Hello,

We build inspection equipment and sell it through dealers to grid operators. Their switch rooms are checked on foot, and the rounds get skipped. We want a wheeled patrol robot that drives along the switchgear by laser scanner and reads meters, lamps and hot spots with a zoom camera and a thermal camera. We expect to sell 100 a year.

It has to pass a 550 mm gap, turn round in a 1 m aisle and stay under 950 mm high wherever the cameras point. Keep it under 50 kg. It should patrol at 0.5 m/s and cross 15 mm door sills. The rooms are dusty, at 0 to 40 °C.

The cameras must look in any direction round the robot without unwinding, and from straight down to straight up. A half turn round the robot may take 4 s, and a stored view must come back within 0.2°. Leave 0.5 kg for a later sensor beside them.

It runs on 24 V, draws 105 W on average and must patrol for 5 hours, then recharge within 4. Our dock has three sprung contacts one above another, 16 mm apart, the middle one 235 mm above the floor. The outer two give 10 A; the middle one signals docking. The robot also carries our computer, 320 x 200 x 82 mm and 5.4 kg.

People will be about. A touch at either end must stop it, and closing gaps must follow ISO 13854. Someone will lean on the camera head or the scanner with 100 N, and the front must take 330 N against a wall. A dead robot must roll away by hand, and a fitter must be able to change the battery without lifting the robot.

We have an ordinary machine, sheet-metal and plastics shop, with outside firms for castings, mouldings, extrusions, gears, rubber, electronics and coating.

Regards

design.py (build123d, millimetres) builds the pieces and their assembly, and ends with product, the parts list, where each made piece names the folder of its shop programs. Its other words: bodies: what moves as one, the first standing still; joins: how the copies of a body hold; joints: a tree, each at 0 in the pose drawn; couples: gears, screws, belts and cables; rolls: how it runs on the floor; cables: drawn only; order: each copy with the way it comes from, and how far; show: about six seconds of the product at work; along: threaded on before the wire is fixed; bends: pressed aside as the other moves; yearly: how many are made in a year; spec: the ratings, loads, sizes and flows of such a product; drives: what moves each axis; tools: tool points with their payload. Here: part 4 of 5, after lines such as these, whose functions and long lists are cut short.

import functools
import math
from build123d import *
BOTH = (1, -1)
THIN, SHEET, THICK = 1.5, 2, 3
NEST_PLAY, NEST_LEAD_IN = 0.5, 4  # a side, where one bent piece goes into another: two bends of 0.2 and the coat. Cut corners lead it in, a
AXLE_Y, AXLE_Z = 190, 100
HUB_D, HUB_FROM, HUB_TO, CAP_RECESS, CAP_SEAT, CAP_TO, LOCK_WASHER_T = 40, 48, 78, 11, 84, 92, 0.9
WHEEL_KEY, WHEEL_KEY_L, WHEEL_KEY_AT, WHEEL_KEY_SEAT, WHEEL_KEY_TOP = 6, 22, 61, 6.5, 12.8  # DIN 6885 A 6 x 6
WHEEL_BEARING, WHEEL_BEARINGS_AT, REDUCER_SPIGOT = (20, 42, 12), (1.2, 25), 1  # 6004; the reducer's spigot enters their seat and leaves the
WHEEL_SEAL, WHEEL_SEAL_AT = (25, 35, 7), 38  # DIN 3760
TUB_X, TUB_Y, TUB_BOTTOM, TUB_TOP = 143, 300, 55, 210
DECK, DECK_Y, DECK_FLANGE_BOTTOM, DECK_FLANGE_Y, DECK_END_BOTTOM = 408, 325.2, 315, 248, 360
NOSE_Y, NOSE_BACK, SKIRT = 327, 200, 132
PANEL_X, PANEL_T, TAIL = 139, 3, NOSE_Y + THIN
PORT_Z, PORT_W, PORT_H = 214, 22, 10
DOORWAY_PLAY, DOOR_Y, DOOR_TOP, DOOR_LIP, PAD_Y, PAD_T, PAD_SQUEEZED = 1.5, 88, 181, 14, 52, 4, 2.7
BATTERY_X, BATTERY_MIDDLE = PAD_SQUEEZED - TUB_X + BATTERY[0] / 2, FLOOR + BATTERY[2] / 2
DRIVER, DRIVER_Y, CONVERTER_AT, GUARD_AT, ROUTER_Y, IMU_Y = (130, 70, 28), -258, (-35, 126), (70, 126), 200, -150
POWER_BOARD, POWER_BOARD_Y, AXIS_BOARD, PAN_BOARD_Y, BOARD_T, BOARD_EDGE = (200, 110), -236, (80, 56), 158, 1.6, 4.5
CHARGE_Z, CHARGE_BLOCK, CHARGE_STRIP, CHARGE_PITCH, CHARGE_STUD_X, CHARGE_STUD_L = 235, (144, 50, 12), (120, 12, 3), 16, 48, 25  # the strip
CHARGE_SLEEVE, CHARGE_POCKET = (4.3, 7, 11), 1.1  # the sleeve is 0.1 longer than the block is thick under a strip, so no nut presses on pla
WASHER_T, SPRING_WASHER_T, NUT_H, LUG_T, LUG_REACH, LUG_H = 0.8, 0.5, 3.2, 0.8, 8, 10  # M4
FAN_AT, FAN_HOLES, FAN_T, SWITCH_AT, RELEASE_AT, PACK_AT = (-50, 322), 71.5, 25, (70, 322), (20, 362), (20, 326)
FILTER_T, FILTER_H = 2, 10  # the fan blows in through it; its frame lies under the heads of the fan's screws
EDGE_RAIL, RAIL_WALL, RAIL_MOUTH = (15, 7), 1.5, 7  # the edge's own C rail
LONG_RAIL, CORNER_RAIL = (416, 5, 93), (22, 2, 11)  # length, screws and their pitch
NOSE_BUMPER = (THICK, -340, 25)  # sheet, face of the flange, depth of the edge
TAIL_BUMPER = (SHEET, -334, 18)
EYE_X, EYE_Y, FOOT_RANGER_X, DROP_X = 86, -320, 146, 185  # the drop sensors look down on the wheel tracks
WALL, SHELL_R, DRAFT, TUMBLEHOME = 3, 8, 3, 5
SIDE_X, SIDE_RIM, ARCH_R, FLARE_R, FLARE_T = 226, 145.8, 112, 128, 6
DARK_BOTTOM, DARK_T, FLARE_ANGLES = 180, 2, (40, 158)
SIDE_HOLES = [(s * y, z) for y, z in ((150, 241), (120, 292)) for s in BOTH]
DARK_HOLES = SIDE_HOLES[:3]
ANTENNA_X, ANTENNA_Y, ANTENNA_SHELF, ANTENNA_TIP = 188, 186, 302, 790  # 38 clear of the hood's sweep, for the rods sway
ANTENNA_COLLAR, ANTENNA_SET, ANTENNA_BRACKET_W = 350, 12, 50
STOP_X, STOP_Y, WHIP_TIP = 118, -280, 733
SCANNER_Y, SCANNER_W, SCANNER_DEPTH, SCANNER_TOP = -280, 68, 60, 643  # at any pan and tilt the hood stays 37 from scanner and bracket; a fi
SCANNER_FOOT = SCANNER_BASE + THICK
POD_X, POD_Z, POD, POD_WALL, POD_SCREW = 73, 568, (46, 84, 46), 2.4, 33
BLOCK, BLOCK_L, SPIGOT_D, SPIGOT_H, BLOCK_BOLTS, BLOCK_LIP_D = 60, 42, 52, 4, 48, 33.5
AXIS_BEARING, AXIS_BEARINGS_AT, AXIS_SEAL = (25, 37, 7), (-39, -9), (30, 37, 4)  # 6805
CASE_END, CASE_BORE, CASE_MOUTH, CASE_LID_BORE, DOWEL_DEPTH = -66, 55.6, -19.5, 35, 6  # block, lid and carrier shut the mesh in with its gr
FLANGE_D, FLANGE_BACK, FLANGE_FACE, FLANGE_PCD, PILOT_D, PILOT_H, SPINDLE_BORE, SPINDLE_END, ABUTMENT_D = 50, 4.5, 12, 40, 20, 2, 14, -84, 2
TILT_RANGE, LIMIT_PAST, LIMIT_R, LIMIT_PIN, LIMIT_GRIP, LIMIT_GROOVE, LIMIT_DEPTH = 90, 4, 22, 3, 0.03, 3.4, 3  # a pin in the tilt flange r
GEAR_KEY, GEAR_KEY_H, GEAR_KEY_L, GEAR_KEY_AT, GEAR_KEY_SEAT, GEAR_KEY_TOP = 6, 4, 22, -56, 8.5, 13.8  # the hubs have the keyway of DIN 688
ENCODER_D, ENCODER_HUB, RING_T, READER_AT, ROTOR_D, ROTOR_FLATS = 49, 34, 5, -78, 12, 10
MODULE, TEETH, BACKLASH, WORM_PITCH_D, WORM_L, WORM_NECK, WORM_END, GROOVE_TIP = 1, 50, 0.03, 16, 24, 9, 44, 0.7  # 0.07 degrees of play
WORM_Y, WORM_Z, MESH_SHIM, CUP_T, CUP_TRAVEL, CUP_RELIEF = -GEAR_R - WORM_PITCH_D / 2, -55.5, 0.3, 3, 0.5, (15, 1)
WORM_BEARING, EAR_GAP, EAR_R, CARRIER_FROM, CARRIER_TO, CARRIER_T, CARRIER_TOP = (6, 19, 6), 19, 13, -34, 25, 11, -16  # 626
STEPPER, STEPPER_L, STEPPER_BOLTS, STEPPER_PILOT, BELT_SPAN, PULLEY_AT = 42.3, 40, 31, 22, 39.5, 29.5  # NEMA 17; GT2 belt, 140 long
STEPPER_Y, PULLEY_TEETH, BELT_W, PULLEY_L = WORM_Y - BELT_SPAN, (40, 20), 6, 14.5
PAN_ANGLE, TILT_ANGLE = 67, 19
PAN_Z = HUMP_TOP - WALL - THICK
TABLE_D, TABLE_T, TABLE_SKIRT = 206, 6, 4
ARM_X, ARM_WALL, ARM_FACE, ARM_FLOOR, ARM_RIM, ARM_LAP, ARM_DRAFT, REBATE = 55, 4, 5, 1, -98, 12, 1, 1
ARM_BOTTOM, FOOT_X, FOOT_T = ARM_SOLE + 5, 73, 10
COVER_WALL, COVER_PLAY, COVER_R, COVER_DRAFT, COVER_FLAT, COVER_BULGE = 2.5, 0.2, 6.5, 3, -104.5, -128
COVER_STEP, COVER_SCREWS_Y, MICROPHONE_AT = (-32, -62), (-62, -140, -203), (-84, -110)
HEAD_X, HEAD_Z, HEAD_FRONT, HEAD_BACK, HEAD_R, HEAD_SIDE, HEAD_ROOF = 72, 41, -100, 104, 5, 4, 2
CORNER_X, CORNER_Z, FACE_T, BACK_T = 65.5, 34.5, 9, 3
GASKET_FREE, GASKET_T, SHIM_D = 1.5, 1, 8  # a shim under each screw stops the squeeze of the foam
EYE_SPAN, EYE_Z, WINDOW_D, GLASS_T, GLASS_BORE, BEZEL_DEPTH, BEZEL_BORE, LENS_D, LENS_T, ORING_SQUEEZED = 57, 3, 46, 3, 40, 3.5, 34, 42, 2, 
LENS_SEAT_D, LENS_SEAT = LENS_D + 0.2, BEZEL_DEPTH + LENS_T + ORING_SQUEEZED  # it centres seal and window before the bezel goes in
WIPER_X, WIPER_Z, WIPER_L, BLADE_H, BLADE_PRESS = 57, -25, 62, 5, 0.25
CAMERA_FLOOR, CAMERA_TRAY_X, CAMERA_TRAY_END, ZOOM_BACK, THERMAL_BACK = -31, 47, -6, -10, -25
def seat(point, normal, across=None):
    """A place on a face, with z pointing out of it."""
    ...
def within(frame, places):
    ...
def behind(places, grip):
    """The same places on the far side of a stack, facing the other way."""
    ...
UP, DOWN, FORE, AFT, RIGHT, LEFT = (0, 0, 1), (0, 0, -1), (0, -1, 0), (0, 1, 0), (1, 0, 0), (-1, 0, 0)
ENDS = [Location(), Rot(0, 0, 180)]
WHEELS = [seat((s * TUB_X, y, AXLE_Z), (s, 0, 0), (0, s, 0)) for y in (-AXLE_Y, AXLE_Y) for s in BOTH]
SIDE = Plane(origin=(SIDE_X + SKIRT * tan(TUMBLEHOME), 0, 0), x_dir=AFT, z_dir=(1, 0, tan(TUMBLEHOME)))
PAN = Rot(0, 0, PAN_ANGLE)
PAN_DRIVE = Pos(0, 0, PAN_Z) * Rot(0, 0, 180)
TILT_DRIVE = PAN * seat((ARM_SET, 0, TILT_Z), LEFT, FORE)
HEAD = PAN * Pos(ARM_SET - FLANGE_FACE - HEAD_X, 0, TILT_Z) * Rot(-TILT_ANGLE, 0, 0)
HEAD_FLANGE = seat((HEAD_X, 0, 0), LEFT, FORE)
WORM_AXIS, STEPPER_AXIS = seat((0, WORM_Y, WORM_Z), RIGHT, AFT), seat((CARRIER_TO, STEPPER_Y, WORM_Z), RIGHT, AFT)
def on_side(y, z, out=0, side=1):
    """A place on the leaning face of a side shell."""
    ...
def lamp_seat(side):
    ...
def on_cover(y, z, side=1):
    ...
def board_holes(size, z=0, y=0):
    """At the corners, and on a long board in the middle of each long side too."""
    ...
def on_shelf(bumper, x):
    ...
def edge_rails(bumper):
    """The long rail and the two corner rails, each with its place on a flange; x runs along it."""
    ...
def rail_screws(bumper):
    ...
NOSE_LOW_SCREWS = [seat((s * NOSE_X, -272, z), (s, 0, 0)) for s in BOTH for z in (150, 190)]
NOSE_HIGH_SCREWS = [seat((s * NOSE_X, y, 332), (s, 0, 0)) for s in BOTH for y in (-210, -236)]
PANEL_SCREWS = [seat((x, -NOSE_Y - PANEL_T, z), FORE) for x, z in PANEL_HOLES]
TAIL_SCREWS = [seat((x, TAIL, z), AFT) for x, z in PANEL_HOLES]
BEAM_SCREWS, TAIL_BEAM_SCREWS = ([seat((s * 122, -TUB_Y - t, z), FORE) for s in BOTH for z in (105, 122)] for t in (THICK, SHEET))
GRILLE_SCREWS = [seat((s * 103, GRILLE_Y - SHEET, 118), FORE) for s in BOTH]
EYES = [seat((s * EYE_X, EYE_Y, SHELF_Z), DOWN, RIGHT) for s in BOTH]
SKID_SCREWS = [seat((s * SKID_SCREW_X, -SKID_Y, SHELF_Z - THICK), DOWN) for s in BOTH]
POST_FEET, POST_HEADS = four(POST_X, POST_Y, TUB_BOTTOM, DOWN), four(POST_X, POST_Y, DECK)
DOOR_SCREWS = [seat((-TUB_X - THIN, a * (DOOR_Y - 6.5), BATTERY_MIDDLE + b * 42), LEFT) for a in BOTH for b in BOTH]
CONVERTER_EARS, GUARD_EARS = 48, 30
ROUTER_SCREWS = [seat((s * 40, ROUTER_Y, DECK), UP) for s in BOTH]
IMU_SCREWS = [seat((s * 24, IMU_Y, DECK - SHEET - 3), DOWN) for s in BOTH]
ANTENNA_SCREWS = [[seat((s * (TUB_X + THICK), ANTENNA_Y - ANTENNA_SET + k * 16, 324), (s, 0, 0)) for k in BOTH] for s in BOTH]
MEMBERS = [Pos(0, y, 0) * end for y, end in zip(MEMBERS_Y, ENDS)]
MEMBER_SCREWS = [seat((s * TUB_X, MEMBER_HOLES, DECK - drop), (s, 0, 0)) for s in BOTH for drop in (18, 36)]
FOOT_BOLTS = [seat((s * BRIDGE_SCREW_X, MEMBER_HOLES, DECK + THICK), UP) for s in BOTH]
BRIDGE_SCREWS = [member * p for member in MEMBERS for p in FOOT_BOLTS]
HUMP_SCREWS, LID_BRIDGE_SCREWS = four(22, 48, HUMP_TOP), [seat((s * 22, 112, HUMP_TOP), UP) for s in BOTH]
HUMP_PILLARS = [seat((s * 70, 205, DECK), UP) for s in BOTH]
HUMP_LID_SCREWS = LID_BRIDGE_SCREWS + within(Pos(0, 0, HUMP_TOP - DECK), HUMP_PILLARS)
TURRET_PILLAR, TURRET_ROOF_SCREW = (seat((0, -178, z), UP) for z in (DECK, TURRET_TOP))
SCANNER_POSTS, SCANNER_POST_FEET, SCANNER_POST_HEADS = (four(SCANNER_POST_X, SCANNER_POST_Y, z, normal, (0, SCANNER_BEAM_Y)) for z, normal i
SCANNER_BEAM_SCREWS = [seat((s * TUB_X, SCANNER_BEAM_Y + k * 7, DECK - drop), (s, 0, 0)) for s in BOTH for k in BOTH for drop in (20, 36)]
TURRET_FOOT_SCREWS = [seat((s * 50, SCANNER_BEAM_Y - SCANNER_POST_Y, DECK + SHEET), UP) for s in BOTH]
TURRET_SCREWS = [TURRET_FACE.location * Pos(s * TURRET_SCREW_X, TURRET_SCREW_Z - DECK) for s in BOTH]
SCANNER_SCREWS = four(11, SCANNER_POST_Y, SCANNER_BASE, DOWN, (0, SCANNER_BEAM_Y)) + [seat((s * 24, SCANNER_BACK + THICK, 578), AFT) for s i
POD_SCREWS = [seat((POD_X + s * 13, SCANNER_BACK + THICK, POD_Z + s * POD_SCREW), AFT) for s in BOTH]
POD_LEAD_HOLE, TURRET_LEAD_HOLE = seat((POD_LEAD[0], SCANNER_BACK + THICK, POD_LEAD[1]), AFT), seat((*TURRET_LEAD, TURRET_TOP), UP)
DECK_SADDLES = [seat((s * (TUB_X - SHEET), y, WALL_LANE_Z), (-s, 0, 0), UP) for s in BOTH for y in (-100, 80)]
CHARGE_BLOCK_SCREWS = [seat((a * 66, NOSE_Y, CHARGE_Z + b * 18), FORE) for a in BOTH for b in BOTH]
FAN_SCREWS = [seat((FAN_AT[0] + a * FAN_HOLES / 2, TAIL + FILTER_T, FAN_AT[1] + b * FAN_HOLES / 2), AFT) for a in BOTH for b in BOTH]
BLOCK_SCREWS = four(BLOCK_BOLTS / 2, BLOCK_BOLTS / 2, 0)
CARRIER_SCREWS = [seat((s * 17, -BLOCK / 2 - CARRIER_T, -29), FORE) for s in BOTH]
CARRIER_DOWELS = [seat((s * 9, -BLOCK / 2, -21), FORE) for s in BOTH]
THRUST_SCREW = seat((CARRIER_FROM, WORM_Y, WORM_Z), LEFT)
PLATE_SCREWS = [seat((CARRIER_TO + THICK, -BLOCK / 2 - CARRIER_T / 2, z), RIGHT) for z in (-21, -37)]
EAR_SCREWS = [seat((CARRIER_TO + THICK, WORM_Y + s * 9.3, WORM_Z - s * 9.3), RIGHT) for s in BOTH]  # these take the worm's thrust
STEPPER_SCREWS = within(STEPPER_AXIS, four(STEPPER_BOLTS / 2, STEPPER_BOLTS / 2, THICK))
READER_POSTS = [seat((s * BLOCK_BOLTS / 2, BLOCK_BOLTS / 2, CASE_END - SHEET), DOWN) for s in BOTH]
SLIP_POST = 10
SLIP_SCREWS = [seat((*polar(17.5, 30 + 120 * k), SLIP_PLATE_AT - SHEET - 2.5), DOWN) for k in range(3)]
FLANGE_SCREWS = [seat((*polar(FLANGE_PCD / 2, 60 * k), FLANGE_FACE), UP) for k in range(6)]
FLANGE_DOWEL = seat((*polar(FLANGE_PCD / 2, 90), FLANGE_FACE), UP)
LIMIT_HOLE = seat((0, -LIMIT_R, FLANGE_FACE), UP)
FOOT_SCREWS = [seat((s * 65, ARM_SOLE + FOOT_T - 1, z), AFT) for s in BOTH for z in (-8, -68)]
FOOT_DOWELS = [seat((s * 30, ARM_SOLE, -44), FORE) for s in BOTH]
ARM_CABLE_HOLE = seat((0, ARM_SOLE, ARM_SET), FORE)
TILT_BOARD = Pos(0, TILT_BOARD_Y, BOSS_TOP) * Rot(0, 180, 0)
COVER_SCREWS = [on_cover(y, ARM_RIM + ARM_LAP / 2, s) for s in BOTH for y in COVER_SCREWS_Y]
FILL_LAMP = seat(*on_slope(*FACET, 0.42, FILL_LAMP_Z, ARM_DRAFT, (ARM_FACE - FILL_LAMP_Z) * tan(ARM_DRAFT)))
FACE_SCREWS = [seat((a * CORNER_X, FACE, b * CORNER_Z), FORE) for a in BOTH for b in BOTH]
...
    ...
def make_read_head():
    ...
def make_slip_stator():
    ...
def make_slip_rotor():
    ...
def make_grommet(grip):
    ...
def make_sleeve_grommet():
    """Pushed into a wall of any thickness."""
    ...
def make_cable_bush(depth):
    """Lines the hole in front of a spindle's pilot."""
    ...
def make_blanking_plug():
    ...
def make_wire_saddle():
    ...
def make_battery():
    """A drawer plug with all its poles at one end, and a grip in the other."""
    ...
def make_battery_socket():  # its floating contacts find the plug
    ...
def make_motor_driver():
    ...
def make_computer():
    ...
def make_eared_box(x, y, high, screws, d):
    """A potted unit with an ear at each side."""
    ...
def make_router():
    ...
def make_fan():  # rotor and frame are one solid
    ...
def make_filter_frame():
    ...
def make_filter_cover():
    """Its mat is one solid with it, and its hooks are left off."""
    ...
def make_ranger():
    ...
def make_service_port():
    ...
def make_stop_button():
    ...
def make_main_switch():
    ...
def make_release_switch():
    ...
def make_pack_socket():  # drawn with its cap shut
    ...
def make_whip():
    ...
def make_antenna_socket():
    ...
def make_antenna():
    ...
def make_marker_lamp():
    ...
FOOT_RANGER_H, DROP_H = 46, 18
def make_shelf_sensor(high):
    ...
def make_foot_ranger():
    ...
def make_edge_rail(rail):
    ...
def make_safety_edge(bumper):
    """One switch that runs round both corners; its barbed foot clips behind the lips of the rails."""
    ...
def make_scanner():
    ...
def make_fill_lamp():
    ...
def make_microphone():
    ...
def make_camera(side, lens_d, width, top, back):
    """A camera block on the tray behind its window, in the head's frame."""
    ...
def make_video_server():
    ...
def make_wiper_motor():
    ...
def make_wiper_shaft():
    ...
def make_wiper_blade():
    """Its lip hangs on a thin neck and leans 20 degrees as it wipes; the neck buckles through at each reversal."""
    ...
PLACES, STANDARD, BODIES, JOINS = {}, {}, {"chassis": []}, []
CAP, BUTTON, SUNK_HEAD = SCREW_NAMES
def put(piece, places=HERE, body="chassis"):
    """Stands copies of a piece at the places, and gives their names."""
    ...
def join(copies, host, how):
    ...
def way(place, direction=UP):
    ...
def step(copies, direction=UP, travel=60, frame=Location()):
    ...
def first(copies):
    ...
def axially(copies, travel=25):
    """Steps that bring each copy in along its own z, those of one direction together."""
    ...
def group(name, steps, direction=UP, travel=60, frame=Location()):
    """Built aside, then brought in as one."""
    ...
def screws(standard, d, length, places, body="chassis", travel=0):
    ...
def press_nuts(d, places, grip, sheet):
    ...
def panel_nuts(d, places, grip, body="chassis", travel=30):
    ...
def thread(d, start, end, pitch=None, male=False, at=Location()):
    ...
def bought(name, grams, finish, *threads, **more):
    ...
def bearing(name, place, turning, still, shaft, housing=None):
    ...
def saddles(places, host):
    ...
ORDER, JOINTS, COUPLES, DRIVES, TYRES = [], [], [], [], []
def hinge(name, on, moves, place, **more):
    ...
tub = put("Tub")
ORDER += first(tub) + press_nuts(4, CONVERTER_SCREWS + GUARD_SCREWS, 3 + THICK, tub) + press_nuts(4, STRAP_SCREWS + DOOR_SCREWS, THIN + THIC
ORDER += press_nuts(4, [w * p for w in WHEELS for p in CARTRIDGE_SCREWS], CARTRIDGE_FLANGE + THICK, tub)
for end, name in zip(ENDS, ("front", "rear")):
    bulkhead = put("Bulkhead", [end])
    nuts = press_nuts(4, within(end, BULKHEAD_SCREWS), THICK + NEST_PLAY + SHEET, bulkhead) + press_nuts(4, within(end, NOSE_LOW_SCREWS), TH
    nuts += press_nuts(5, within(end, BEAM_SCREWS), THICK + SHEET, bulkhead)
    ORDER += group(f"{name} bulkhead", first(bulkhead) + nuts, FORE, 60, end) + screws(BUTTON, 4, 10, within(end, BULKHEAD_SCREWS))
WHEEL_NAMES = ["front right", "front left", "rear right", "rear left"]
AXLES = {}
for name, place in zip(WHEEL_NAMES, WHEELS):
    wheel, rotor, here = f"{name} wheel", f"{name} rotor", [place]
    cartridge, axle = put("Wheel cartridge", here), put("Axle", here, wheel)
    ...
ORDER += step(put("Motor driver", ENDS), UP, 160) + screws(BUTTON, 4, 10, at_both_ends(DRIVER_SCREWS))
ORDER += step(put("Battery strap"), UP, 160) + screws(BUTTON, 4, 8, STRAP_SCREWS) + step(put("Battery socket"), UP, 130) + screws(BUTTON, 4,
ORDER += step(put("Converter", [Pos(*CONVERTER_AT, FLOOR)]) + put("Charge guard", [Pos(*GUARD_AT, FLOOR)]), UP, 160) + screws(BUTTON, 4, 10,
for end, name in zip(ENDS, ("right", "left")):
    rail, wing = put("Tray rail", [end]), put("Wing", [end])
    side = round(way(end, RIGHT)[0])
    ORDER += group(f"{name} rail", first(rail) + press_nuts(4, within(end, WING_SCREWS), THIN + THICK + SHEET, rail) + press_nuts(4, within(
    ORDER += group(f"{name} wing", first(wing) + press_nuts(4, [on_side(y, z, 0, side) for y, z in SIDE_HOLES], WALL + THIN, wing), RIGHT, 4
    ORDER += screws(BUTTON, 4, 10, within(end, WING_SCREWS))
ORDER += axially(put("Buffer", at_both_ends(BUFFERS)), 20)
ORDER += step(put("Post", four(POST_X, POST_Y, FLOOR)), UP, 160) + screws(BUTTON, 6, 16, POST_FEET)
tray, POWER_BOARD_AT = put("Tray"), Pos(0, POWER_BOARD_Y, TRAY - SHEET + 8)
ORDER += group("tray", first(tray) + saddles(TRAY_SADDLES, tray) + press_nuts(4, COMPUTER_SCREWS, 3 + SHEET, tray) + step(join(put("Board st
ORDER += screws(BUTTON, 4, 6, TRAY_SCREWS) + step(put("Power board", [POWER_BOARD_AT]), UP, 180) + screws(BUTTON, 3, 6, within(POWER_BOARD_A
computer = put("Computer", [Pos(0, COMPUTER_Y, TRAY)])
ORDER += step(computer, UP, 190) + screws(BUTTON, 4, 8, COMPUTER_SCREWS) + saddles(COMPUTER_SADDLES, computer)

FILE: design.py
def worm_drive(name, frame, angle, still, moving):
    """One axis: spindle in its block, worm wheel, encoder, and the worm with its belt and stepper; gives the steps that build it."""
    out, worm_body, rotor_body = frame * Rot(0, 0, angle), f"{name} worm", f"{name} rotor"
    block, spindle = put("Axis block", [frame], still), put("Spindle", [out], moving)
    deep, near = (bearing("Axis bearing", frame * Pos(0, 0, z), moving, still, spindle, block) for z in AXIS_BEARINGS_AT)
    wheel = put("Worm wheel", [out], moving)
    key = join(put("Gear key", [out * Pos(GEAR_KEY_SEAT, 0, GEAR_KEY_AT)], moving), spindle, "press")
    dowel = join(put("Flange dowel", [out * FLANGE_DOWEL * Pos(0, 0, -6)], moving), spindle, "press")
    pins = dowel + (join(put("Limit pin", [out * LIMIT_HOLE * Pos(0, 0, SPIGOT_H - LIMIT_DEPTH + 0.5 - FLANGE_FACE)], moving), spindle, "press") if name == "tilt" else [])
    steps = first(block) + axially(join(put("Flange dowel", within(frame, within_each(CARRIER_DOWELS, Pos(0, 0, -5))), still), block, "press"), 8)
    steps += step(deep, UP, 50, frame) + step(put("Bearing spacer", [frame], still), UP, 45, frame) + step(put("Inner spacer", [frame], moving), UP, 45, frame) + step(near, UP, 20, frame)
    steps += step(put("Retaining ring", [frame * Pos(0, 0, AXIS_BEARINGS_AT[1] + AXIS_BEARING[2])], still), UP, 12, frame) + step(join(put("Axis seal", [frame], still), block, "press"), UP, 10, frame)
    steps += step(spindle, UP, 95, frame) + step(pins, UP, 14, frame) + step(put("Hub spacer", [frame], moving), DOWN, 50, frame)
    steps += [{"put": key, "path": [way(out, (7, 0, 0)), way(out, (0, 0, -45))]}] + step(wheel, DOWN, 50, frame)
    steps += step(put("Case lid", [frame], still), DOWN, 25, frame) + axially(put("Spacer M3x10", within(frame, READER_POSTS), still), 20)
    steps += step(put("Encoder ring", [out], moving), DOWN, 28, frame) + step(put("Locknut", [out], moving), DOWN, 12, frame) + step(put("Read head", [frame], still), DOWN, 15, frame)

    spun, motor = frame * WORM_AXIS * Rot(0, 0, -TEETH * angle), frame * STEPPER_AXIS
    carrier, worm = put("Worm carrier", [frame], still), put("Worm", [spun], worm_body)
    far, close = (bearing("Worm bearing", frame * WORM_AXIS * Pos(0, 0, z), worm_body, still, worm) for z in (WORM_FAR, EAR_GAP))
    case, rotor = put("Stepper", [motor], still), put("Stepper rotor", [motor * Rot(0, 0, 90)], rotor_body)
    big_at, small_at = spun * Pos(0, 0, PULLEY_AT), motor * Pos(0, 0, PULLEY_AT - CARRIER_TO) * Rot(0, 0, 90)
    big, small, belt = put("Worm pulley", [big_at], worm_body), put("Motor pulley", [small_at], rotor_body), put("Belt", [frame * WORM_AXIS * Pos(0, 0, PULLEY_AT)], still)
    unit = first(carrier) + step(put("Thrust cup", [frame * WORM_AXIS], still), UP, 60, spun) + group(f"{name} worm shaft", first(worm) + step(far, DOWN, 12, spun) + step(close, UP, 30, spun), UP, 60, spun)
    unit += step(put("Motor plate", [frame], still), UP, 25, spun) + screws(BUTTON, 3, 10, within(frame, PLATE_SCREWS), still) + screws(SUNK_HEAD, 3, 8, within(frame, EAR_SCREWS), still)
    unit += axially(put("Thrust screw", [frame * THRUST_SCREW * Pos(0, 0, 10 - CUP_TRAVEL - CUP_FLOOR + CARRIER_FROM)], still), 12) + axially(put("Thin nut M6", [frame * THRUST_SCREW], still), 8)
    unit += step(case + rotor, DOWN, 30, motor) + screws(BUTTON, 3, 6, within(frame, STEPPER_SCREWS), still)
    unit += step(big, UP, 20, spun) + axially(put("Set screw", [big_at * seat((WORM_FLAT + 4, 0, PULLEY_SCREW_AT), RIGHT)], worm_body), 6)
    unit += step(small, UP, 20, spun) + axially(put("Set screw", [small_at * seat((2 + 4, 0, PULLEY_SCREW_AT), RIGHT)], rotor_body), 6)
    unit += [{"put": belt, "in_place": "wound"}]  # an endless belt, slid on together with its pulleys
    steps += step(put("Mesh shim", [frame], still), FORE, 10, frame) + group(f"{name} worm unit", unit, FORE, 40, frame) + screws(CAP, 5, 20, within(frame, CARRIER_SCREWS), still)

    hinge(name, still, moving, frame, **({"range": [-TILT_RANGE - TILT_ANGLE, TILT_RANGE - TILT_ANGLE]} if name == "tilt" else {}))
    hinge(worm_body, still, worm_body, spun)
    hinge(rotor_body, still, rotor_body, motor)
    COUPLES.append({"follows": worm_body, "drive": name, "ratio": -TEETH, "between": worm + wheel})
    COUPLES.append({"follows": rotor_body, "drive": worm_body, "between": small + big, "belt": belt[0]})
    DRIVES.append({"joint": name, "by": case + rotor, "rated": 4, "peak": 6, "speed": 60 if name == "pan" else 40})  # peak: 0.15 N m at 1000 rpm x 2 x 50 x 0.4; rated: two thirds of it
    return steps


# Deck with the pan drive, turret and scanner
pan_steps = worm_drive("pan", PAN_DRIVE, PAN_ANGLE - 180, "chassis", "arm")
TABLE_AT = PAN * Pos(0, 0, PAN_Z)
slip_plate, slip_stator, slip_rotor = put("Slip ring plate", [PAN_DRIVE]), put("Slip ring", [PAN_DRIVE]), put("Slip ring rotor", [TABLE_AT], "arm")
READER_TOPS = within_each(READER_POSTS, Pos(0, 0, CASE_END - SHEET - READER_AT + BOARD_T))
pan_steps += step(put("Drive fork", [TABLE_AT], "arm"), DOWN, 12) + axially(put("Spacer M3x10", within(PAN_DRIVE, READER_TOPS)), 12)
pan_steps += group("slip ring plate", first(slip_plate) + press_nuts(3, within(PAN_DRIVE, SLIP_SCREWS), 2.5 + SHEET, slip_plate), DOWN, 20)
pan_steps += screws(BUTTON, 3, 6, within(PAN_DRIVE, within_each(READER_TOPS, Pos(0, 0, SLIP_POST + SHEET)))) + step(slip_stator + slip_rotor, DOWN, 30) + screws(BUTTON, 3, 6, within(PAN_DRIVE, SLIP_SCREWS))
bridge = put("Pan bridge")
pan_steps += group("bridge", first(bridge) + press_nuts(4, HUMP_SCREWS + LID_BRIDGE_SCREWS, WALL + THICK, bridge), UP, 60) + screws(BUTTON, 5, 12, within(Pos(0, 0, PAN_Z + THICK), BLOCK_SCREWS))

deck, PAN_BOARD_AT = put("Deck"), Pos(0, PAN_BOARD_Y, DECK - SHEET + 8)
deck_steps = first(deck) + press_nuts(4, at_both_ends(NOSE_HIGH_SCREWS), THIN + NEST_PLAY + SHEET, deck) + press_nuts(4, sum(ANTENNA_SCREWS, []), THICK + SHEET, deck)
deck_steps += press_nuts(4, HUMP_PILLARS + [TURRET_PILLAR], SHEET, deck) + press_nuts(3, IMU_SCREWS, 3 + SHEET, deck) + saddles(DECK_SADDLES, deck)
for place, name in zip(MEMBERS, ("rear", "front")):
    member = put("Cross member", [place])
    nuts = press_nuts(5, within(place, FOOT_BOLTS), THICK + 2 * SHEET, member) + press_nuts(4, within(place, MEMBER_SCREWS), 2 * SHEET + NEST_PLAY, member)
    deck_steps += group(f"{name} cross member", first(member) + nuts, DOWN, 100) + screws(BUTTON, 4, 8, within(place, MEMBER_SCREWS))
deck_steps += step(put("Inertial unit", [seat((0, IMU_Y, DECK - SHEET), DOWN, RIGHT)]), DOWN, 100) + screws(BUTTON, 3, 8, IMU_SCREWS)
deck_steps += step(join(put("Board standoff", board_holes(AXIS_BOARD, DECK - SHEET, PAN_BOARD_Y)), deck, "press"), DOWN, 12)
deck_steps += step(put("Router", [Pos(0, ROUTER_Y, DECK - SHEET)]), DOWN, 100) + screws(BUTTON, 4, 8, ROUTER_SCREWS)
STOP_BUTTON, WHIP = Pos(STOP_X, STOP_Y, DECK), Pos(-STOP_X, STOP_Y, DECK)
deck_steps += axially(put("Stop button", [STOP_BUTTON]), 50) + panel_nuts(22, [STOP_BUTTON], SHEET, travel=45) + axially(put("Whip antenna", [WHIP])) + panel_nuts(12, [WHIP], SHEET)
scanner_beam, bracket, turret = put("Scanner beam"), put("Turret bracket"), put("Turret")
nuts = press_nuts(4, SCANNER_BEAM_SCREWS, 2 * SHEET + NEST_PLAY, scanner_beam) + press_nuts(4, TURRET_FOOT_SCREWS, 3 * SHEET, scanner_beam)
deck_steps += group("scanner beam", first(scanner_beam) + nuts, DOWN, 100) + screws(BUTTON, 4, 8, SCANNER_BEAM_SCREWS)
deck_steps += group("turret bracket", first(bracket) + press_nuts(4, TURRET_SCREWS, WALL + SHEET, bracket)) + screws(BUTTON, 4, 10, TURRET_FOOT_SCREWS) + axially(put("Spacer M4x90", [TURRET_PILLAR]))
deck_steps += step(turret, UP, 110) + screws(BUTTON, 4, 8, TURRET_SCREWS) + screws(BUTTON, 4, 10, [TURRET_ROOF_SCREW]) + axially(join(put("Turret grommet", [TURRET_LEAD_HOLE]), turret, "press"), 10)
scanner_steps = first(put("Scanner bracket")) + axially(put("Grommet", [POD_LEAD_HOLE]), 10) + step(put("Scanner post", SCANNER_POSTS), DOWN, 10) + screws(SUNK_HEAD, 4, 12, SCANNER_POST_HEADS)
scanner_steps += step(put("Laser scanner", [Pos(0, SCANNER_Y, SCANNER_FOOT)]), UP, 150) + screws(BUTTON, 4, 10, SCANNER_SCREWS)
deck_steps += group("scanner", scanner_steps, UP, 100) + screws(BUTTON, 4, 12, SCANNER_POST_FEET)
ORDER += group("deck", deck_steps, UP, 120) + screws(BUTTON, 6, 16, POST_HEADS)
ORDER += group("pan drive", pan_steps, UP, 90) + screws(BUTTON, 5, 10, BRIDGE_SCREWS)
ORDER += step(put("Axis board", [PAN_BOARD_AT])) + screws(BUTTON, 3, 6, within(PAN_BOARD_AT, board_holes(AXIS_BOARD, BOARD_T)))
ORDER += axially(put("Spacer M4x40", HUMP_PILLARS))
pod, SPEAKER, AIR_SENSOR = put("Pod", [POD_FRAME]), POD_FRAME * Pos(0, 6, POD_WALL), POD_FRAME * Pos(0, -22, POD_WALL)
ORDER += group("pod", first(pod) + axially(join(put("Loudspeaker", [SPEAKER]) + put("Air sensor", [AIR_SENSOR]), pod, "glue"), 50), FORE) + axially(put("Tapping screw", POD_SCREWS), 18)
ORDER += step(put("Hump")) + screws(BUTTON, 4, 10, HUMP_SCREWS)

# Nose, tail and bumpers
for end, name in zip(ENDS, ("nose", "tail")):
    frame = put("End frame", [end])
    ORDER += group(name, first(frame) + press_nuts(3, within(end, PANEL_SCREWS), PANEL_T + THIN, frame), FORE, 140, end)
    ORDER += screws(BUTTON, 4, 12, within(end, NOSE_LOW_SCREWS)) + screws(BUTTON, 4, 8, within(end, NOSE_HIGH_SCREWS))


def bumper_fittings(bumper, end, beam, edge):
    """The steps that give a beam its sensors, its rails and its safety edge."""
    t, fixings, places = bumper[0], within(end, rail_screws(bumper)), [end * place for _, place in edge_rails(bumper)]
    rangers, drops = (within(end, on_shelf(bumper, x)) for x in (FOOT_RANGER_X, DROP_X))
    rails = put("Edge rail", places[:1]) + put("Corner rail", places[1:])
    feet = within(end, SKID_SCREWS)
    skid_steps = press_nuts(5, feet, THICK + t, beam) + step(put("Skid", [end]), DOWN, 20) + screws(BUTTON, 5, 10, feet)
    steps = skid_steps + press_nuts(3, fixings, RAIL_WALL + t, beam) + axially(put("Foot ranger", rangers) + put("Drop sensor", drops)) + panel_nuts(12, rangers + drops, t)
    return steps + axially(rails) + screws(BUTTON, 3, 8, fixings) + step(join(put(edge, [end]), rails, "snap"), FORE, 60, end)


beam, tail_beam = put("Bumper beam"), put("Tail beam", ENDS[1:])
beam_steps = first(beam) + press_nuts(6, EYES, THICK, beam) + step(join(put("Grille standoff", [seat((p.position.X, -TUB_Y, p.position.Z), FORE) for p in GRILLE_SCREWS]), beam, "press"), AFT, 35)
beam_steps += axially(put("Towing eye", EYES)) + bumper_fittings(NOSE_BUMPER, ENDS[0], beam, "Safety edge")
ORDER += group("bumper", beam_steps, FORE) + screws(BUTTON, 5, 10, BEAM_SCREWS) + step(put("Grille"), UP, 50) + screws(BUTTON, 4, 8, GRILLE_SCREWS)
ORDER += group("tail bumper", first(tail_beam) + bumper_fittings(TAIL_BUMPER, ENDS[1], tail_beam, "Tail edge"), AFT) + screws(BUTTON, 5, 8, within(ENDS[1], TAIL_BEAM_SCREWS))
panel, SERVICE_PORT = put("Front panel"), seat((0, -NOSE_Y - PANEL_T, PORT_Z), FORE, RIGHT)
panel_steps = first(panel) + axially(put("Ranger ring", RANGERS)) + axially(put("Ranger", RANGERS), 35) + panel_nuts(20, RANGERS, PANEL_T) + axially(join(put("Service port", [SERVICE_PORT]), panel, "snap"))
ORDER += group("front panel", panel_steps, FORE) + screws(BUTTON, 3, 8, PANEL_SCREWS)
FAN, FILTER = (seat((FAN_AT[0], y, FAN_AT[1]), AFT, LEFT) for y in (NOSE_Y, TAIL))
block_steps, LUGS = first(put("Charge block", [CHARGE_FACE])), []
for k, place in enumerate(within(CHARGE_FACE, CHARGE_STRIPS)):  # metal on metal: strip, sleeve, washer and nut; on one stud also lug, spring washer and a second nut
    strip, heads = put("Charge strip", [place]), within(place, STRIP_STUDS)
    washer_at = CHARGE_STRIP[2] + CHARGE_SLEEVE[2]
    lug_at = washer_at + WASHER_T + NUT_H
    block_steps += group(f"charge strip {k + 1}", first(strip) + step(join(put("Charge stud", behind(heads, 0)), strip, "press"), AFT, 30), AFT, 30)
    for piece, studs, depth in (("Charge sleeve", heads, CHARGE_STRIP[2]), ("Washer M4", heads, washer_at), ("Nut M4", heads, washer_at + WASHER_T),
                                ("Ring lug", heads[1:], lug_at), ("Spring washer M4", heads[1:], lug_at + LUG_T), ("Nut M4", heads[1:], lug_at + LUG_T + SPRING_WASHER_T)):
        block_steps += axially(put(piece, behind(studs, depth)))
    LUGS += behind(heads[1:], lug_at)
tail_steps = first(put("Tail panel")) + group("charge block", block_steps, AFT, 30) + screws(BUTTON, 4, 12, CHARGE_BLOCK_SCREWS)
filter_frame = put("Filter frame", [FILTER])
tail_steps += step(put("Fan", [FAN]), FORE, 30) + axially(filter_frame) + screws(BUTTON, 4, 35, FAN_SCREWS) + axially(put("Lock nut M4", behind(FAN_SCREWS, FILTER_T + THIN + FAN_T)), 12)
tail_steps += axially(join(put("Filter cover", [FILTER]), filter_frame, "snap"))
tail_steps += step(put("Main switch", [MAIN_SWITCH]), FORE, 25) + panel_nuts(22, behind([MAIN_SWITCH], THIN), THIN) + axially(put("Release switch", [RELEASE_SWITCH]), 35) + panel_nuts(16, [RELEASE_SWITCH], THIN)
tail_steps += axially(put("Pack socket", [PACK_SOCKET])) + panel_nuts(16, [PACK_SOCKET], THIN)
ORDER += group("tail panel", tail_steps, AFT) + screws(BUTTON, 3, 6, TAIL_SCREWS)

# Wheels
for name, place in zip(WHEEL_NAMES, WHEELS):
    wheel, here = f"{name} wheel", [place]
    rim = put("Rim", here, wheel)
    tyre = join(put("Tyre", here, wheel), rim, "glue")  # stretched on and bonded; drawn at its fitted size
    ORDER += step(put("Seal sleeve", here, wheel), UP, 50, place) + step(join(put("Wheel key", [place * Pos(WHEEL_KEY_SEAT, 0, WHEEL_KEY_AT)], wheel), AXLES[name], "press"), RIGHT, 20, place)
    ORDER += group(f"{name} tyre", first(rim) + step(tyre, UP, 70, place), UP, 80, place) + step(put("Hub cap", here, wheel), UP, 20, place)
    ORDER += axially(put("Lock washer", [place * Pos(0, 0, CAP_SEAT)], wheel), 12) + screws(CAP, 6, 20, [place * Pos(0, 0, CAP_SEAT + LOCK_WASHER_T)], wheel)
    TYRES.append([wheel, tyre[0]])

# Side shells and antennas
DARK_PANELS = []
for side, name, fixings in zip(BOTH, ("Right", "Left"), ANTENNA_SCREWS):
    out, mast = (side, 0, 0), Pos(side * ANTENNA_X, ANTENNA_Y, ANTENNA_SHELF)
    holder = first(put("Antenna bracket", [Pos(0, ANTENNA_Y - ANTENNA_SET, 0) * Rot(0, 0, 90 - 90 * side)])) + axially(put("Antenna socket", [mast])) + panel_nuts(16, [mast], THICK)
    ORDER += group(f"{name} antenna bracket", holder, UP, 130) + screws(BUTTON, 4, 8, fixings)
    shell, face = put(f"{name} shell"), Plane(origin=(side * SIDE.origin.X, 0, 0), x_dir=AFT, z_dir=(SIDE.z_dir.X, 0, side * SIDE.z_dir.Z)).location

    def laid(rise, thick):
        """A flat trim on this side; on the other side it is turned over."""
        return face * Pos(0, 0, rise if side > 0 else -rise - thick)

    lamp = join(put("Marker lamp", [lamp_seat(side)]), shell, "glue")  # bedded in sealant, so that it can't turn on its stud
    ORDER += group(f"{name} shell", first(shell) + axially(lamp) + panel_nuts(10, [lamp_seat(side)], WALL, travel=12) + step(join(put("Brow trim", [laid(0, SHEET)]), shell, "glue"), out, 10), out, 100)
    dark, arch = put("Dark panel", [laid(0, DARK_T)]), laid(DARK_T, FLARE_T)
    flares = put("Arch flare", [arch * Pos(AXLE_Y, AXLE_Z), arch * Pos(-AXLE_Y, AXLE_Z, FLARE_T) * Rot(0, 180, 0)])
    flap = step(join(put("Battery flap", [laid(-WALL, WALL)]), dark, "glue"), RIGHT, 10) if side < 0 else []
    DARK_PANELS += group(f"{name} dark panel", first(dark) + step(join(flares, dark, "glue"), out, 10) + flap, out, 30) + screws(BUTTON, 4, 10, [on_side(y, z, DARK_T, side) for y, z in DARK_HOLES])
    ORDER += screws(BUTTON, 4, 8, [on_side(*SIDE_HOLES[-1], 0, side)])
    ORDER += axially(put("Rod antenna", [mast]), 50)

# Arm and head
TILT_BOARD_AT, MICROPHONE = TILT_DRIVE * TILT_BOARD, TILT_DRIVE * on_cover(*MICROPHONE_AT)
table = put("Turntable", [TABLE_AT], "arm")
ORDER += group("turntable", first(table) + step(join(put("Foot dowel", within(TILT_DRIVE, within_each(behind(FOOT_DOWELS, 0), Pos(0, 0, -TABLE_T))), "arm"), table, "press"), UP, 15))
ORDER += screws(SUNK_HEAD, 4, 12, within(TABLE_AT * Pos(0, 0, TABLE_T), FLANGE_SCREWS), "arm")
tilt_steps = worm_drive("tilt", TILT_DRIVE, TILT_ANGLE, "arm", "head")
tilt_steps += screws(BUTTON, 3, 6, within(TILT_DRIVE, READER_TOPS), "arm")
arm = put("Arm", [TILT_DRIVE], "arm")
fill_lamp = join(put("Fill lamp", [TILT_DRIVE * FILL_LAMP], "arm"), arm, "glue")  # bedded in sealant on the cast face
arm_steps = first(arm) + axially(fill_lamp) + panel_nuts(20, [TILT_DRIVE * FILL_LAMP], ARM_WALL, "arm", 10)
arm_steps += group("tilt drive", tilt_steps, DOWN, 125, TILT_DRIVE) + screws(SUNK_HEAD, 5, 16, within(TILT_DRIVE * Pos(0, 0, ARM_FACE), BLOCK_SCREWS), "arm")
arm_steps += axially(put("Axis board", [TILT_BOARD_AT], "arm"), 100) + screws(BUTTON, 3, 8, within(TILT_BOARD_AT, board_holes(AXIS_BOARD, BOARD_T)), "arm")
ORDER += group("arm", arm_steps) + screws(SUNK_HEAD, 4, 16, within(TILT_DRIVE, FOOT_SCREWS), "arm")
ORDER += [{"put": join(put("Arm bush", [TILT_DRIVE * ARM_CABLE_HOLE * Pos(0, 0, -FOOT_T) * Rot(180, 0, 0)], "arm"), arm, "glue"), "path": [[0, 0, 18], way(TILT_DRIVE, (0, 0, -100))]}]
ORDER += group("arm cover", first(put("Arm cover", [TILT_DRIVE], "arm")) + axially(put("Microphone", [MICROPHONE], "arm")) + panel_nuts(10, [MICROPHONE], COVER_WALL, "arm", 12), DOWN, 40, TILT_DRIVE)
ORDER += screws(BUTTON, 3, 8, within(TILT_DRIVE, COVER_SCREWS), "arm")

housing = put("Head housing", [HEAD], "head")
ORDER += group("housing", first(housing) + axially(join(put("Head bush", [HEAD * HEAD_FLANGE * Pos(0, 0, HEAD_SIDE)], "head"), housing, "glue"), 2 * HEAD_X + 10), LEFT, 30, HEAD)
ORDER += screws(CAP, 4, 10, within(HEAD * HEAD_FLANGE * Pos(0, 0, HEAD_SIDE - FLANGE_FACE), FLANGE_SCREWS), "head", 2 * HEAD_X + 10)
ORDER += axially(join(put("Blanking plug", [HEAD * seat((-HEAD_X, 0, 0), LEFT)], "head"), housing, "press"), 12)
ORDER += step(put("Side lid", [HEAD], "head"), LEFT, 20, HEAD) + screws(BUTTON, 3, 6, within(HEAD, LID_SCREWS), "head")
plate, thermal, wiper_at = put("Face plate", [HEAD], "head"), HEAD * THERMAL_EYE, HEAD * WIPER
wiper_motor, wiper_shaft, wiper_arm = put("Wiper motor", [wiper_at], "head"), put("Wiper shaft", [wiper_at], "wiper"), put("Wiper arm", [wiper_at], "wiper")
face_steps = first(plate) + axially(join(put("Glass window", [HEAD * ZOOM_EYE * Pos(0, 0, -GLASS_T)], "head"), plate, "glue"), 10)
face_steps += axially(put("Window seal", [thermal * Pos(0, 0, ORING_SQUEEZED / 2 - LENS_SEAT)], "head"), 12) + axially(put("Germanium window", [thermal * Pos(0, 0, ORING_SQUEEZED - LENS_SEAT)], "head"), 12)
face_steps += axially(join(put("Bezel", [thermal], "head"), plate, "press"), 12) + step(wiper_motor + wiper_shaft, AFT, 25, HEAD)
face_steps += step(put("Camera tray", [HEAD], "head"), AFT, 20, HEAD) + screws(BUTTON, 3, 6, within(HEAD, CAMERA_TRAY_SCREWS), "head")
face_steps += step(put("Zoom camera", [HEAD], "head") + put("Thermal camera", [HEAD], "head"), UP, 80, HEAD) + screws(BUTTON, 3, 6, within(HEAD, CAMERA_SCREWS), "head")
gaskets = put("Head gasket", [HEAD * seat((0, HEAD_FRONT, 0), FORE, RIGHT), HEAD * seat((0, HEAD_BACK, 0), AFT, RIGHT)], "head")
shims = put("Shim", within(HEAD, within_each(FACE_SCREWS, Pos(0, 0, -FACE_T - GASKET_T)) + within_each(BACK_SCREWS, Pos(0, 0, -BACK_T - GASKET_T))), "head")
ORDER += axially(join(gaskets, housing, "glue"), 10) + axially(shims, 10) + group("cameras", face_steps, FORE, 110, HEAD) + screws(SUNK_HEAD, 4, 20, within(HEAD, FACE_SCREWS), "head")
ORDER += group("head back", first(put("Back plate", [HEAD], "head")) + step(put("Video server", [HEAD], "head"), FORE, 20, HEAD) + screws(BUTTON, 4, 10, within(HEAD, SERVER_SCREWS), "head"), AFT, 45, HEAD)
ORDER += screws(BUTTON, 4, 12, within(HEAD, BACK_SCREWS), "head")
ORDER += group("wiper", first(wiper_arm) + step(join(put("Wiper blade", [wiper_at], "wiper"), wiper_arm, "glue"), DOWN, 10, wiper_at), UP, 15, wiper_at)
ORDER += axially(put("Set screw", [wiper_at * seat((-1.2 - 4, 0, BLADE_H + WIPER_T / 2), LEFT)], "wiper"), 6)
ORDER += step(put("Hood", [HEAD], "head"), UP, 30, HEAD) + screws(BUTTON, 3, 6, within(HEAD, HOOD_SCREWS), "head")
hinge("wiper", "head", "wiper", wiper_at * Rot(180, 0, 0), range=[0, 85])
DRIVES.append({"joint": "wiper", "by": wiper_motor + wiper_shaft, "rated": 0.1, "peak": 0.3, "speed": 200})

# Last, with the robot whole and on its wheels: the lid over the pan board, and the battery behind the left dark panel
ORDER += [{"put": put("Hump lid"), "path": [[0, 160, 0], [0, 0, 50]]}] + screws(BUTTON, 4, 10, HUMP_LID_SCREWS)
door = put("Battery door")
pads = join(put("Battery pad", [seat((-TUB_X, s * PAD_Y, BATTERY_MIDDLE), RIGHT, UP) for s in BOTH]), door, "glue")
ORDER += step(put("Battery", [Pos(BATTERY_X, 0, BATTERY_MIDDLE)]), LEFT, 370) + group("battery door", first(door) + step(pads, RIGHT, 20), LEFT, 110) + screws(BUTTON, 4, 8, DOOR_SCREWS) + DARK_PANELS


def copies(piece, shape):
    return [place * shape for place in PLACES[piece]]


if __name__ == "__main__":
    assembly = Compound(children=[
        *copies("Tub", make_tub()),  # Tub

        *copies("Bulkhead", make_bulkhead()),  # Bulkhead
        *copies("Wheel cartridge", make_wheel_cartridge()),  # Wheel cartridge
        *copies("Axle", make_axle()),  # Axle
        *copies("Wheel bearing inner ring", make_inner_ring(*WHEEL_BEARING)),  # Wheel bearing inner ring
        *copies("Wheel bearing outer ring", make_outer_ring(*WHEEL_BEARING)),  # Wheel bearing outer ring
        *copies("Wheel seal", make_lip_seal(*WHEEL_SEAL)),  # Wheel seal
        *copies("Motor stator", make_motor_stator()),  # Motor stator
        *copies("Motor rotor", make_motor_rotor()),  # Motor rotor
        *copies("Reducer sun", make_reducer_sun()),  # Reducer sun
        *copies("Reducer carrier", make_reducer_carrier()),  # Reducer carrier
        *copies("Reducer case", make_reducer_case()),  # Reducer case
        *copies("Brake coil", make_brake_coil()),  # Brake coil
        *copies("Brake disc", make_brake_disc()),  # Brake disc
        *copies("Motor encoder", make_motor_encoder()),  # Motor encoder
        *copies("Motor driver", make_motor_driver()),  # Motor driver
        *copies("Converter", make_eared_box(40, 27, 25, CONVERTER_EARS, 4)),  # Converter
        *copies("Charge guard", make_eared_box(22, 20, 25, GUARD_EARS, 4)),  # Charge guard
        *copies("Tray rail", make_tray_rail()),  # Tray rail
        *copies("Wing", make_wing()),  # Wing
        *copies("Buffer", make_buffer()),  # Buffer
        *copies("Post", make_post()),  # Post
        *copies("Tray", make_tray()),  # Tray
        *copies("Wire saddle", make_wire_saddle()),  # Wire saddle
        *copies("Board standoff", make_standoff(3, 8)),  # Board standoff
        *copies("Power board", make_power_board()),  # Power board
        *copies("Computer", make_computer()),  # Computer
        *copies("Axis block", make_axis_block()),  # Axis block
        *copies("Spindle", make_spindle()),  # Spindle
        *copies("Axis bearing inner ring", make_inner_ring(*AXIS_BEARING)),  # Axis bearing inner ring
        *copies("Axis bearing outer ring", make_outer_ring(*AXIS_BEARING)),  # Axis bearing outer ring
        *copies("Worm wheel", make_worm_wheel()),  # Worm wheel
        *copies("Gear key", make_key(GEAR_KEY, GEAR_KEY_H, GEAR_KEY_L)),  # Gear key
        *copies("Hub spacer", make_hub_spacer()),  # Hub spacer
        *copies("Flange dowel", make_dowel(3, 10)),  # Flange dowel
        *copies("Bearing spacer", make_bearing_spacer()),  # Bearing spacer
        *copies("Inner spacer", make_inner_spacer()),  # Inner spacer
        *copies("Retaining ring", make_retaining_ring()),  # Retaining ring
        *copies("Limit pin", make_dowel(LIMIT_PIN, 10)),  # Limit pin
        *copies("Case lid", make_case_lid()),  # Case lid
        *copies("Axis seal", make_lip_seal(*AXIS_SEAL)),  # Axis seal
        *copies("Encoder ring", make_encoder_ring()),  # Encoder ring
        *copies("Locknut", make_locknut()),  # Locknut
        *copies("Read head", make_read_head()),  # Read head
        *copies("Worm carrier", make_worm_carrier()),  # Worm carrier
        *copies("Mesh shim", make_mesh_shim()),  # Mesh shim
        *copies("Thrust cup", make_thrust_cup()),  # Thrust cup
        *copies("Thrust screw", make_set_screw(6, 10)),  # Thrust screw
        *copies("Thin nut M6", make_nut(6, 10, 3.2)),  # Thin nut M6
        *copies("Worm", make_worm()),  # Worm
        *copies("Worm bearing inner ring", make_inner_ring(*WORM_BEARING)),  # Worm bearing inner ring
        *copies("Worm bearing outer ring", make_outer_ring(*WORM_BEARING)),  # Worm bearing outer ring
        *copies("Stepper", make_stepper_case()),  # Stepper
        *copies("Stepper rotor", make_stepper_rotor()),  # Stepper rotor
        *copies("Worm pulley", make_pulley(PULLEY_TEETH[0], WORM_BEARING[0])),  # Worm pulley
        *copies("Motor pulley", make_pulley(PULLEY_TEETH[1], 5)),  # Motor pulley
        *copies("Belt", make_belt()),  # Belt
        *copies("Motor plate", make_motor_plate()),  # Motor plate
        *copies("Set screw", make_set_screw(3, 4)),  # Set screw
        *copies("Slip ring plate", make_slip_ring_plate()),  # Slip ring plate
        *copies("Slip ring", make_slip_stator()),  # Slip ring
        *copies("Slip ring rotor", make_slip_rotor()),  # Slip ring rotor
        *copies("Drive fork", make_drive_fork()),  # Drive fork
        *copies("Pan bridge", make_pan_bridge()),  # Pan bridge
        *copies("Deck", make_deck()),  # Deck
        *copies("Cross member", make_cross_member()),  # Cross member
        *copies("Scanner beam", make_scanner_beam()),  # Scanner beam
        *copies("Router", make_router()),  # Router
        *copies("Stop button", make_stop_button()),  # Stop button
        *copies("Whip antenna", make_whip()),  # Whip antenna
        *copies("Axis board", make_axis_board()),  # Axis board
        *copies("Inertial unit", make_eared_box(18, 18, 14, IMU_SCREWS[0].position.X, 3)),  # Inertial unit
        *copies("Turret bracket", make_turret_bracket()),  # Turret bracket
        *copies("Turret", make_turret()),  # Turret
        *copies("Turret grommet", make_sleeve_grommet()),  # Turret grommet
        *copies("Scanner post", make_scanner_post()),  # Scanner post
        *copies("Scanner bracket", make_scanner_bracket()),  # Scanner bracket
        *copies("Grommet", make_grommet(THICK)),  # Grommet
        *copies("Laser scanner", make_scanner()),  # Laser scanner
        *copies("Pod", make_pod()),  # Pod
        *copies("Loudspeaker", make_disc(34, 7)),  # Loudspeaker
        *copies("Air sensor", make_disc(14, 8)),  # Air sensor
        *copies("Tapping screw", make_tapping_screw()),  # Tapping screw
        *copies("Hump", make_hump()),  # Hump
        *copies("Hump lid", make_hump_lid()),  # Hump lid
        *copies("End frame", make_end_frame()),  # End frame
        *copies("Bumper beam", make_bumper_beam()),  # Bumper beam
        *copies("Tail beam", make_tail_beam()),  # Tail beam
        *copies("Skid", make_skid()),  # Skid
        *copies("Grille standoff", make_standoff(4, 30)),  # Grille standoff
        *copies("Towing eye", make_eye_bolt()),  # Towing eye
        *copies("Foot ranger", make_foot_ranger()),  # Foot ranger
        *copies("Drop sensor", make_shelf_sensor(DROP_H)),  # Drop sensor
        *copies("Edge rail", make_edge_rail(LONG_RAIL)),  # Edge rail
        *copies("Corner rail", make_edge_rail(CORNER_RAIL)),  # Corner rail
        *copies("Safety edge", make_safety_edge(NOSE_BUMPER)),  # Safety edge
        *copies("Tail edge", make_safety_edge(TAIL_BUMPER)),  # Tail edge
        *copies("Grille", make_grille()),  # Grille
        *copies("Front panel", make_front_panel()),  # Front panel
        *copies("Ranger ring", make_ranger_ring()),  # Ranger ring
        *copies("Ranger", make_ranger()),  # Ranger
        *copies("Service port", make_service_port()),  # Service port
        *copies("Charge block", make_charge_block()),  # Charge block
        *copies("Charge strip", make_charge_strip()),  # Charge strip
        *copies("Charge stud", make_disc(4, CHARGE_STUD_L)),  # Charge stud
        *copies("Charge sleeve", make_ring(*CHARGE_SLEEVE[:2], 0, CHARGE_SLEEVE[2])),  # Charge sleeve
        *copies("Washer M4", make_ring(4.3, 9, 0, WASHER_T)),  # Washer M4
        *copies("Spring washer M4", make_ring(4.3, 9, 0, SPRING_WASHER_T)),  # Spring washer M4
        *copies("Nut M4", make_nut(4, 7, NUT_H)),  # Nut M4
        *copies("Ring lug", make_ring_lug()),  # Ring lug
        *copies("Tail panel", make_tail_panel()),  # Tail panel
        *copies("Fan", make_fan()),  # Fan
        *copies("Filter frame", make_filter_frame()),  # Filter frame
        *copies("Filter cover", make_filter_cover()),  # Filter cover
        *copies("Lock nut M4", make_lock_nut()),  # Lock nut M4
        *copies("Main switch", make_main_switch()),  # Main switch
        *copies("Release switch", make_release_switch()),  # Release switch
        *copies("Pack socket", make_pack_socket()),  # Pack socket
        *copies("Rim", make_rim()),  # Rim
        *copies("Tyre", make_tyre()),  # Tyre
        *copies("Seal sleeve", make_seal_sleeve()),  # Seal sleeve
        *copies("Wheel key", make_key(WHEEL_KEY, WHEEL_KEY, WHEEL_KEY_L)),  # Wheel key
        *copies("Hub cap", make_hub_cap()),  # Hub cap
        *copies("Lock washer", make_ring(6.4, 10, 0, LOCK_WASHER_T)),  # Lock washer
        *copies("Antenna bracket", make_antenna_bracket()),  # Antenna bracket
        *copies("Antenna socket", make_antenna_socket()),  # Antenna socket
        *copies("Right shell", make_right_shell()),  # Right shell
        *copies("Marker lamp", make_marker_lamp()),  # Marker lamp
        *copies("Brow trim", make_brow_trim()),  # Brow trim
        *copies("Dark panel", make_dark_panel()),  # Dark panel
        *copies("Arch flare", make_arch_flare()),  # Arch flare
        *copies("Rod antenna", make_antenna()),  # Rod antenna
        *copies("Left shell", make_left_shell()),  # Left shell
        *copies("Turntable", make_turntable()),  # Turntable
        *copies("Foot dowel", make_dowel(4, 14)),  # Foot dowel
        *copies("Arm", make_arm()),  # Arm
        *copies("Fill lamp", make_fill_lamp()),  # Fill lamp
        *copies("Arm bush", make_cable_bush(FOOT_T + TABLE_T - PILOT_H)),  # Arm bush
        *copies("Arm cover", make_arm_cover()),  # Arm cover
        *copies("Microphone", make_microphone()),  # Microphone
        *copies("Head housing", make_head_housing()),  # Head housing
        *copies("Head bush", make_cable_bush(HEAD_SIDE - PILOT_H)),  # Head bush
        *copies("Blanking plug", make_blanking_plug()),  # Blanking plug
        *copies("Side lid", make_side_lid()),  # Side lid
        *copies("Face plate", make_face_plate()),  # Face plate
        *copies("Wiper motor", make_wiper_motor()),  # Wiper motor
        *copies("Wiper shaft", make_wiper_shaft()),  # Wiper shaft
        *copies("Wiper arm", make_wiper_arm()),  # Wiper arm
        *copies("Glass window", make_disc(WINDOW_D, GLASS_T)),  # Glass window
        *copies("Window seal", make_o_ring()),  # Window seal
        *copies("Germanium window", make_disc(LENS_D, LENS_T)),  # Germanium window
        *copies("Bezel", make_bezel()),  # Bezel
        *copies("Camera tray", make_camera_tray()),  # Camera tray
        *copies("Zoom camera", make_camera(1, 45, 50, 33, ZOOM_BACK)),  # Zoom camera
        *copies("Thermal camera", make_camera(-1, 36, 44, 25, THERMAL_BACK)),  # Thermal camera
        *copies("Head gasket", make_head_gasket()),  # Head gasket
        *copies("Shim", make_ring(4.1, SHIM_D, 0, GASKET_T)),  # Shim
        *copies("Back plate", make_back_plate()),  # Back plate
        *copies("Video server", make_video_server()),  # Video server
        *copies("Wiper blade", make_wiper_blade()),  # Wiper blade
        *copies("Hood", make_hood()),  # Hood
        *copies("Battery door", make_battery_door()),  # Battery door
        *copies("Battery flap", make_battery_flap()),  # Battery flap
        *copies("Battery strap", make_battery_strap()),  # Battery strap
        *copies("Battery pad", make_battery_pad()),  # Battery pad
        *copies("Battery socket", make_battery_socket()),  # Battery socket
        *copies("Battery", make_battery()),  # Battery
        *copies("Button screw M3x6", make_screw(BUTTON, 3, 6)),  # Button screw M3x6
        *copies("Button screw M3x8", make_screw(BUTTON, 3, 8)),  # Button screw M3x8
        *copies("Button screw M3x10", make_screw(BUTTON, 3, 10)),  # Button screw M3x10
        *copies("Button screw M4x6", make_screw(BUTTON, 4, 6)),  # Button screw M4x6
        *copies("Button screw M4x8", make_screw(BUTTON, 4, 8)),  # Button screw M4x8
        *copies("Button screw M4x10", make_screw(BUTTON, 4, 10)),  # Button screw M4x10
        *copies("Button screw M4x12", make_screw(BUTTON, 4, 12)),  # Button screw M4x12
        *copies("Button screw M4x35", make_screw(BUTTON, 4, 35)),  # Button screw M4x35
        *copies("Button screw M5x8", make_screw(BUTTON, 5, 8)),  # Button screw M5x8
        *copies("Button screw M5x10", make_screw(BUTTON, 5, 10)),  # Button screw M5x10
        *copies("Button screw M5x12", make_screw(BUTTON, 5, 12)),  # Button screw M5x12
        *copies("Button screw M6x16", make_screw(BUTTON, 6, 16)),  # Button screw M6x16
        *copies("Cap screw M4x10", make_screw(CAP, 4, 10)),  # Cap screw M4x10
        *copies("Cap screw M5x16", make_screw(CAP, 5, 16)),  # Cap screw M5x16
        *copies("Cap screw M5x20", make_screw(CAP, 5, 20)),  # Cap screw M5x20
        *copies("Cap screw M6x20", make_screw(CAP, 6, 20)),  # Cap screw M6x20
        *copies("Countersunk screw M3x8", make_screw(SUNK_HEAD, 3, 8)),  # Countersunk screw M3x8
        *copies("Countersunk screw M4x12", make_screw(SUNK_HEAD, 4, 12)),  # Countersunk screw M4x12
        *copies("Countersunk screw M4x16", make_screw(SUNK_HEAD, 4, 16)),  # Countersunk screw M4x16
        *copies("Countersunk screw M4x20", make_screw(SUNK_HEAD, 4, 20)),  # Countersunk screw M4x20
        *copies("Countersunk screw M5x16", make_screw(SUNK_HEAD, 5, 16)),  # Countersunk screw M5x16
        *copies("Panel nut M10", make_panel_nut(10)),  # Panel nut M10
        *copies("Panel nut M12", make_panel_nut(12)),  # Panel nut M12
        *copies("Panel nut M16", make_panel_nut(16)),  # Panel nut M16
        *copies("Panel nut M20", make_panel_nut(20)),  # Panel nut M20
        *copies("Panel nut M22", make_panel_nut(22)),  # Panel nut M22
        *copies("Press nut M3", make_press_nut(3)),  # Press nut M3
        *copies("Press nut M4", make_press_nut(4)),  # Press nut M4
        *copies("Press nut M5", make_press_nut(5)),  # Press nut M5
        *copies("Press nut M6", make_press_nut(6)),  # Press nut M6
        *copies("Spacer M3x10", make_spacer(3, 10)),  # Spacer M3x10
        *copies("Spacer M4x40", make_spacer(4, 40)),  # Spacer M4x40
        *copies("Spacer M4x90", make_spacer(4, 90)),  # Spacer M4x90
    ])


def made(piece, material, finish):
    return piece, {"folder": piece.lower().replace(" ", "_"), "material": material, "finish": finish}


ALU_SHEET, ALU_BAR = "aluminium 5052-H32", "aluminium 6061-T6"
WHITE, BLACK, BARE = "#f1f1f0 paint", "#1b1c1e paint", "aluminium"
WHITE_ABS, BLACK_ABS = "#f1f1f0 plastic", "#1e1f22 plastic"
GEARMOTOR = "planetary gearbox 50:1 with brushless motor 24 V 60 W, power-off brake and 1000-line encoder"
STEPPER_NAME, SLIP_RING, WIPER_SERVO = "stepper motor NEMA 17, 1.2 A, 0.4 N m", "capsule slip ring, 18 ways of 2 A with Ethernet, rotor with two flats", "micro servo gearmotor 12 V 1 W"

PIECES = dict([
    *(made(piece, ALU_SHEET, BLACK) for piece in ("Tub", "Bulkhead", "Wing", "Bumper beam", "Tail beam", "Scanner bracket", "Battery door", "Skid")),
    *(made(piece, ALU_SHEET, WHITE) for piece in ("Deck", "End frame", "Tail panel", "Hood", "Side lid", "Back plate")),
    *(made(piece, ALU_SHEET, BARE) for piece in ("Tray rail", "Tray", "Cross member", "Scanner beam", "Drive fork", "Case lid", "Battery strap", "Antenna bracket", "Turret bracket", "Motor plate", "Slip ring plate", "Pan bridge", "Camera tray")),
    *(made(piece, ALU_BAR, BARE) for piece in ("Post", "Wheel cartridge", "Axis block", "Bearing spacer", "Inner spacer", "Hub spacer", "Worm carrier", "Scanner post")),
    *(made(piece, ALU_BAR, WHITE) for piece in ("Turntable", "Face plate")),
    *(made(piece, "ABS", WHITE_ABS) for piece in ("Front panel", "Right shell", "Left shell", "Battery flap", "Turret", "Hump", "Hump lid", "Arm cover")),
    *(made(piece, "ABS", BLACK_ABS) for piece in ("Dark panel", "Arch flare", "Brow trim", "Pod")),
    *(made(piece, ALU_BAR, "black anodised aluminium") for piece in ("Hub cap", "Wiper arm")),
    *(made(piece, "foam", "black rubber") for piece in ("Head gasket", "Battery pad")),
    *(made(piece, "steel C45", "blackened steel") for piece in ("Axle", "Spindle", "Thrust cup")),
    *(made(piece, "FR4", "green") for piece in ("Power board", "Axis board")),
    made("Grille", ALU_SHEET, "#6b7180 paint"), made("Ranger ring", ALU_BAR, "#3556b8 anodised aluminium"), made("Bezel", ALU_BAR, "#1c2236 anodised aluminium"), made("Charge block", "phenolic laminate", BLACK_ABS),
    made("Charge strip", "copper", "nickel"), made("Rim", "aluminium A356", BLACK), made("Arm", "aluminium A356", WHITE), made("Head housing", "aluminium 6063-T6", WHITE),
    made("Tyre", "rubber NR", "black rubber"), made("Seal sleeve", "stainless steel 304", "stainless steel"), made("Worm", "steel C45", "polished steel"), made("Mesh shim", "brass C260", "brass"),
]) | STANDARD | {
    **{f"{name} {ring} ring": {"bought": f"BEARING {number}", "grams": round(grams * share)}
       for name, number, grams in (("Wheel bearing", 6004, 69), ("Axis bearing", 6805, 22), ("Worm bearing", 626, 8)) for ring, share in (("inner", 0.3), ("outer", 0.7))},
    **{f"Spacer M{d}x{length}": bought(f"hexagon spacer M{d} x {length}, male and female", grams, "nickel", thread(d, 0, -SPACER_STUD, male=True), thread(d, length, length - min(length - 1, 10)))
       for d, length, grams in ((3, 10, 2), (4, 40, 14), (4, 90, 32))},
    "Board standoff": {"bought": "STANDOFF M3x8"}, "Grille standoff": {"bought": "STANDOFF M4x30"}, "Lock nut M4": {"bought": "ISO10511 M4"}, "Set screw": {"bought": "ISO4026 M3x4"},
    "Thrust screw": {"bought": "ISO4026 M6x10"}, "Thin nut M6": {"bought": "ISO4035 M6"}, "Limit pin": bought("hardened dowel pin ISO 8734, 3 x 10", 0.6, "steel", material="bearing steel 100Cr6"),
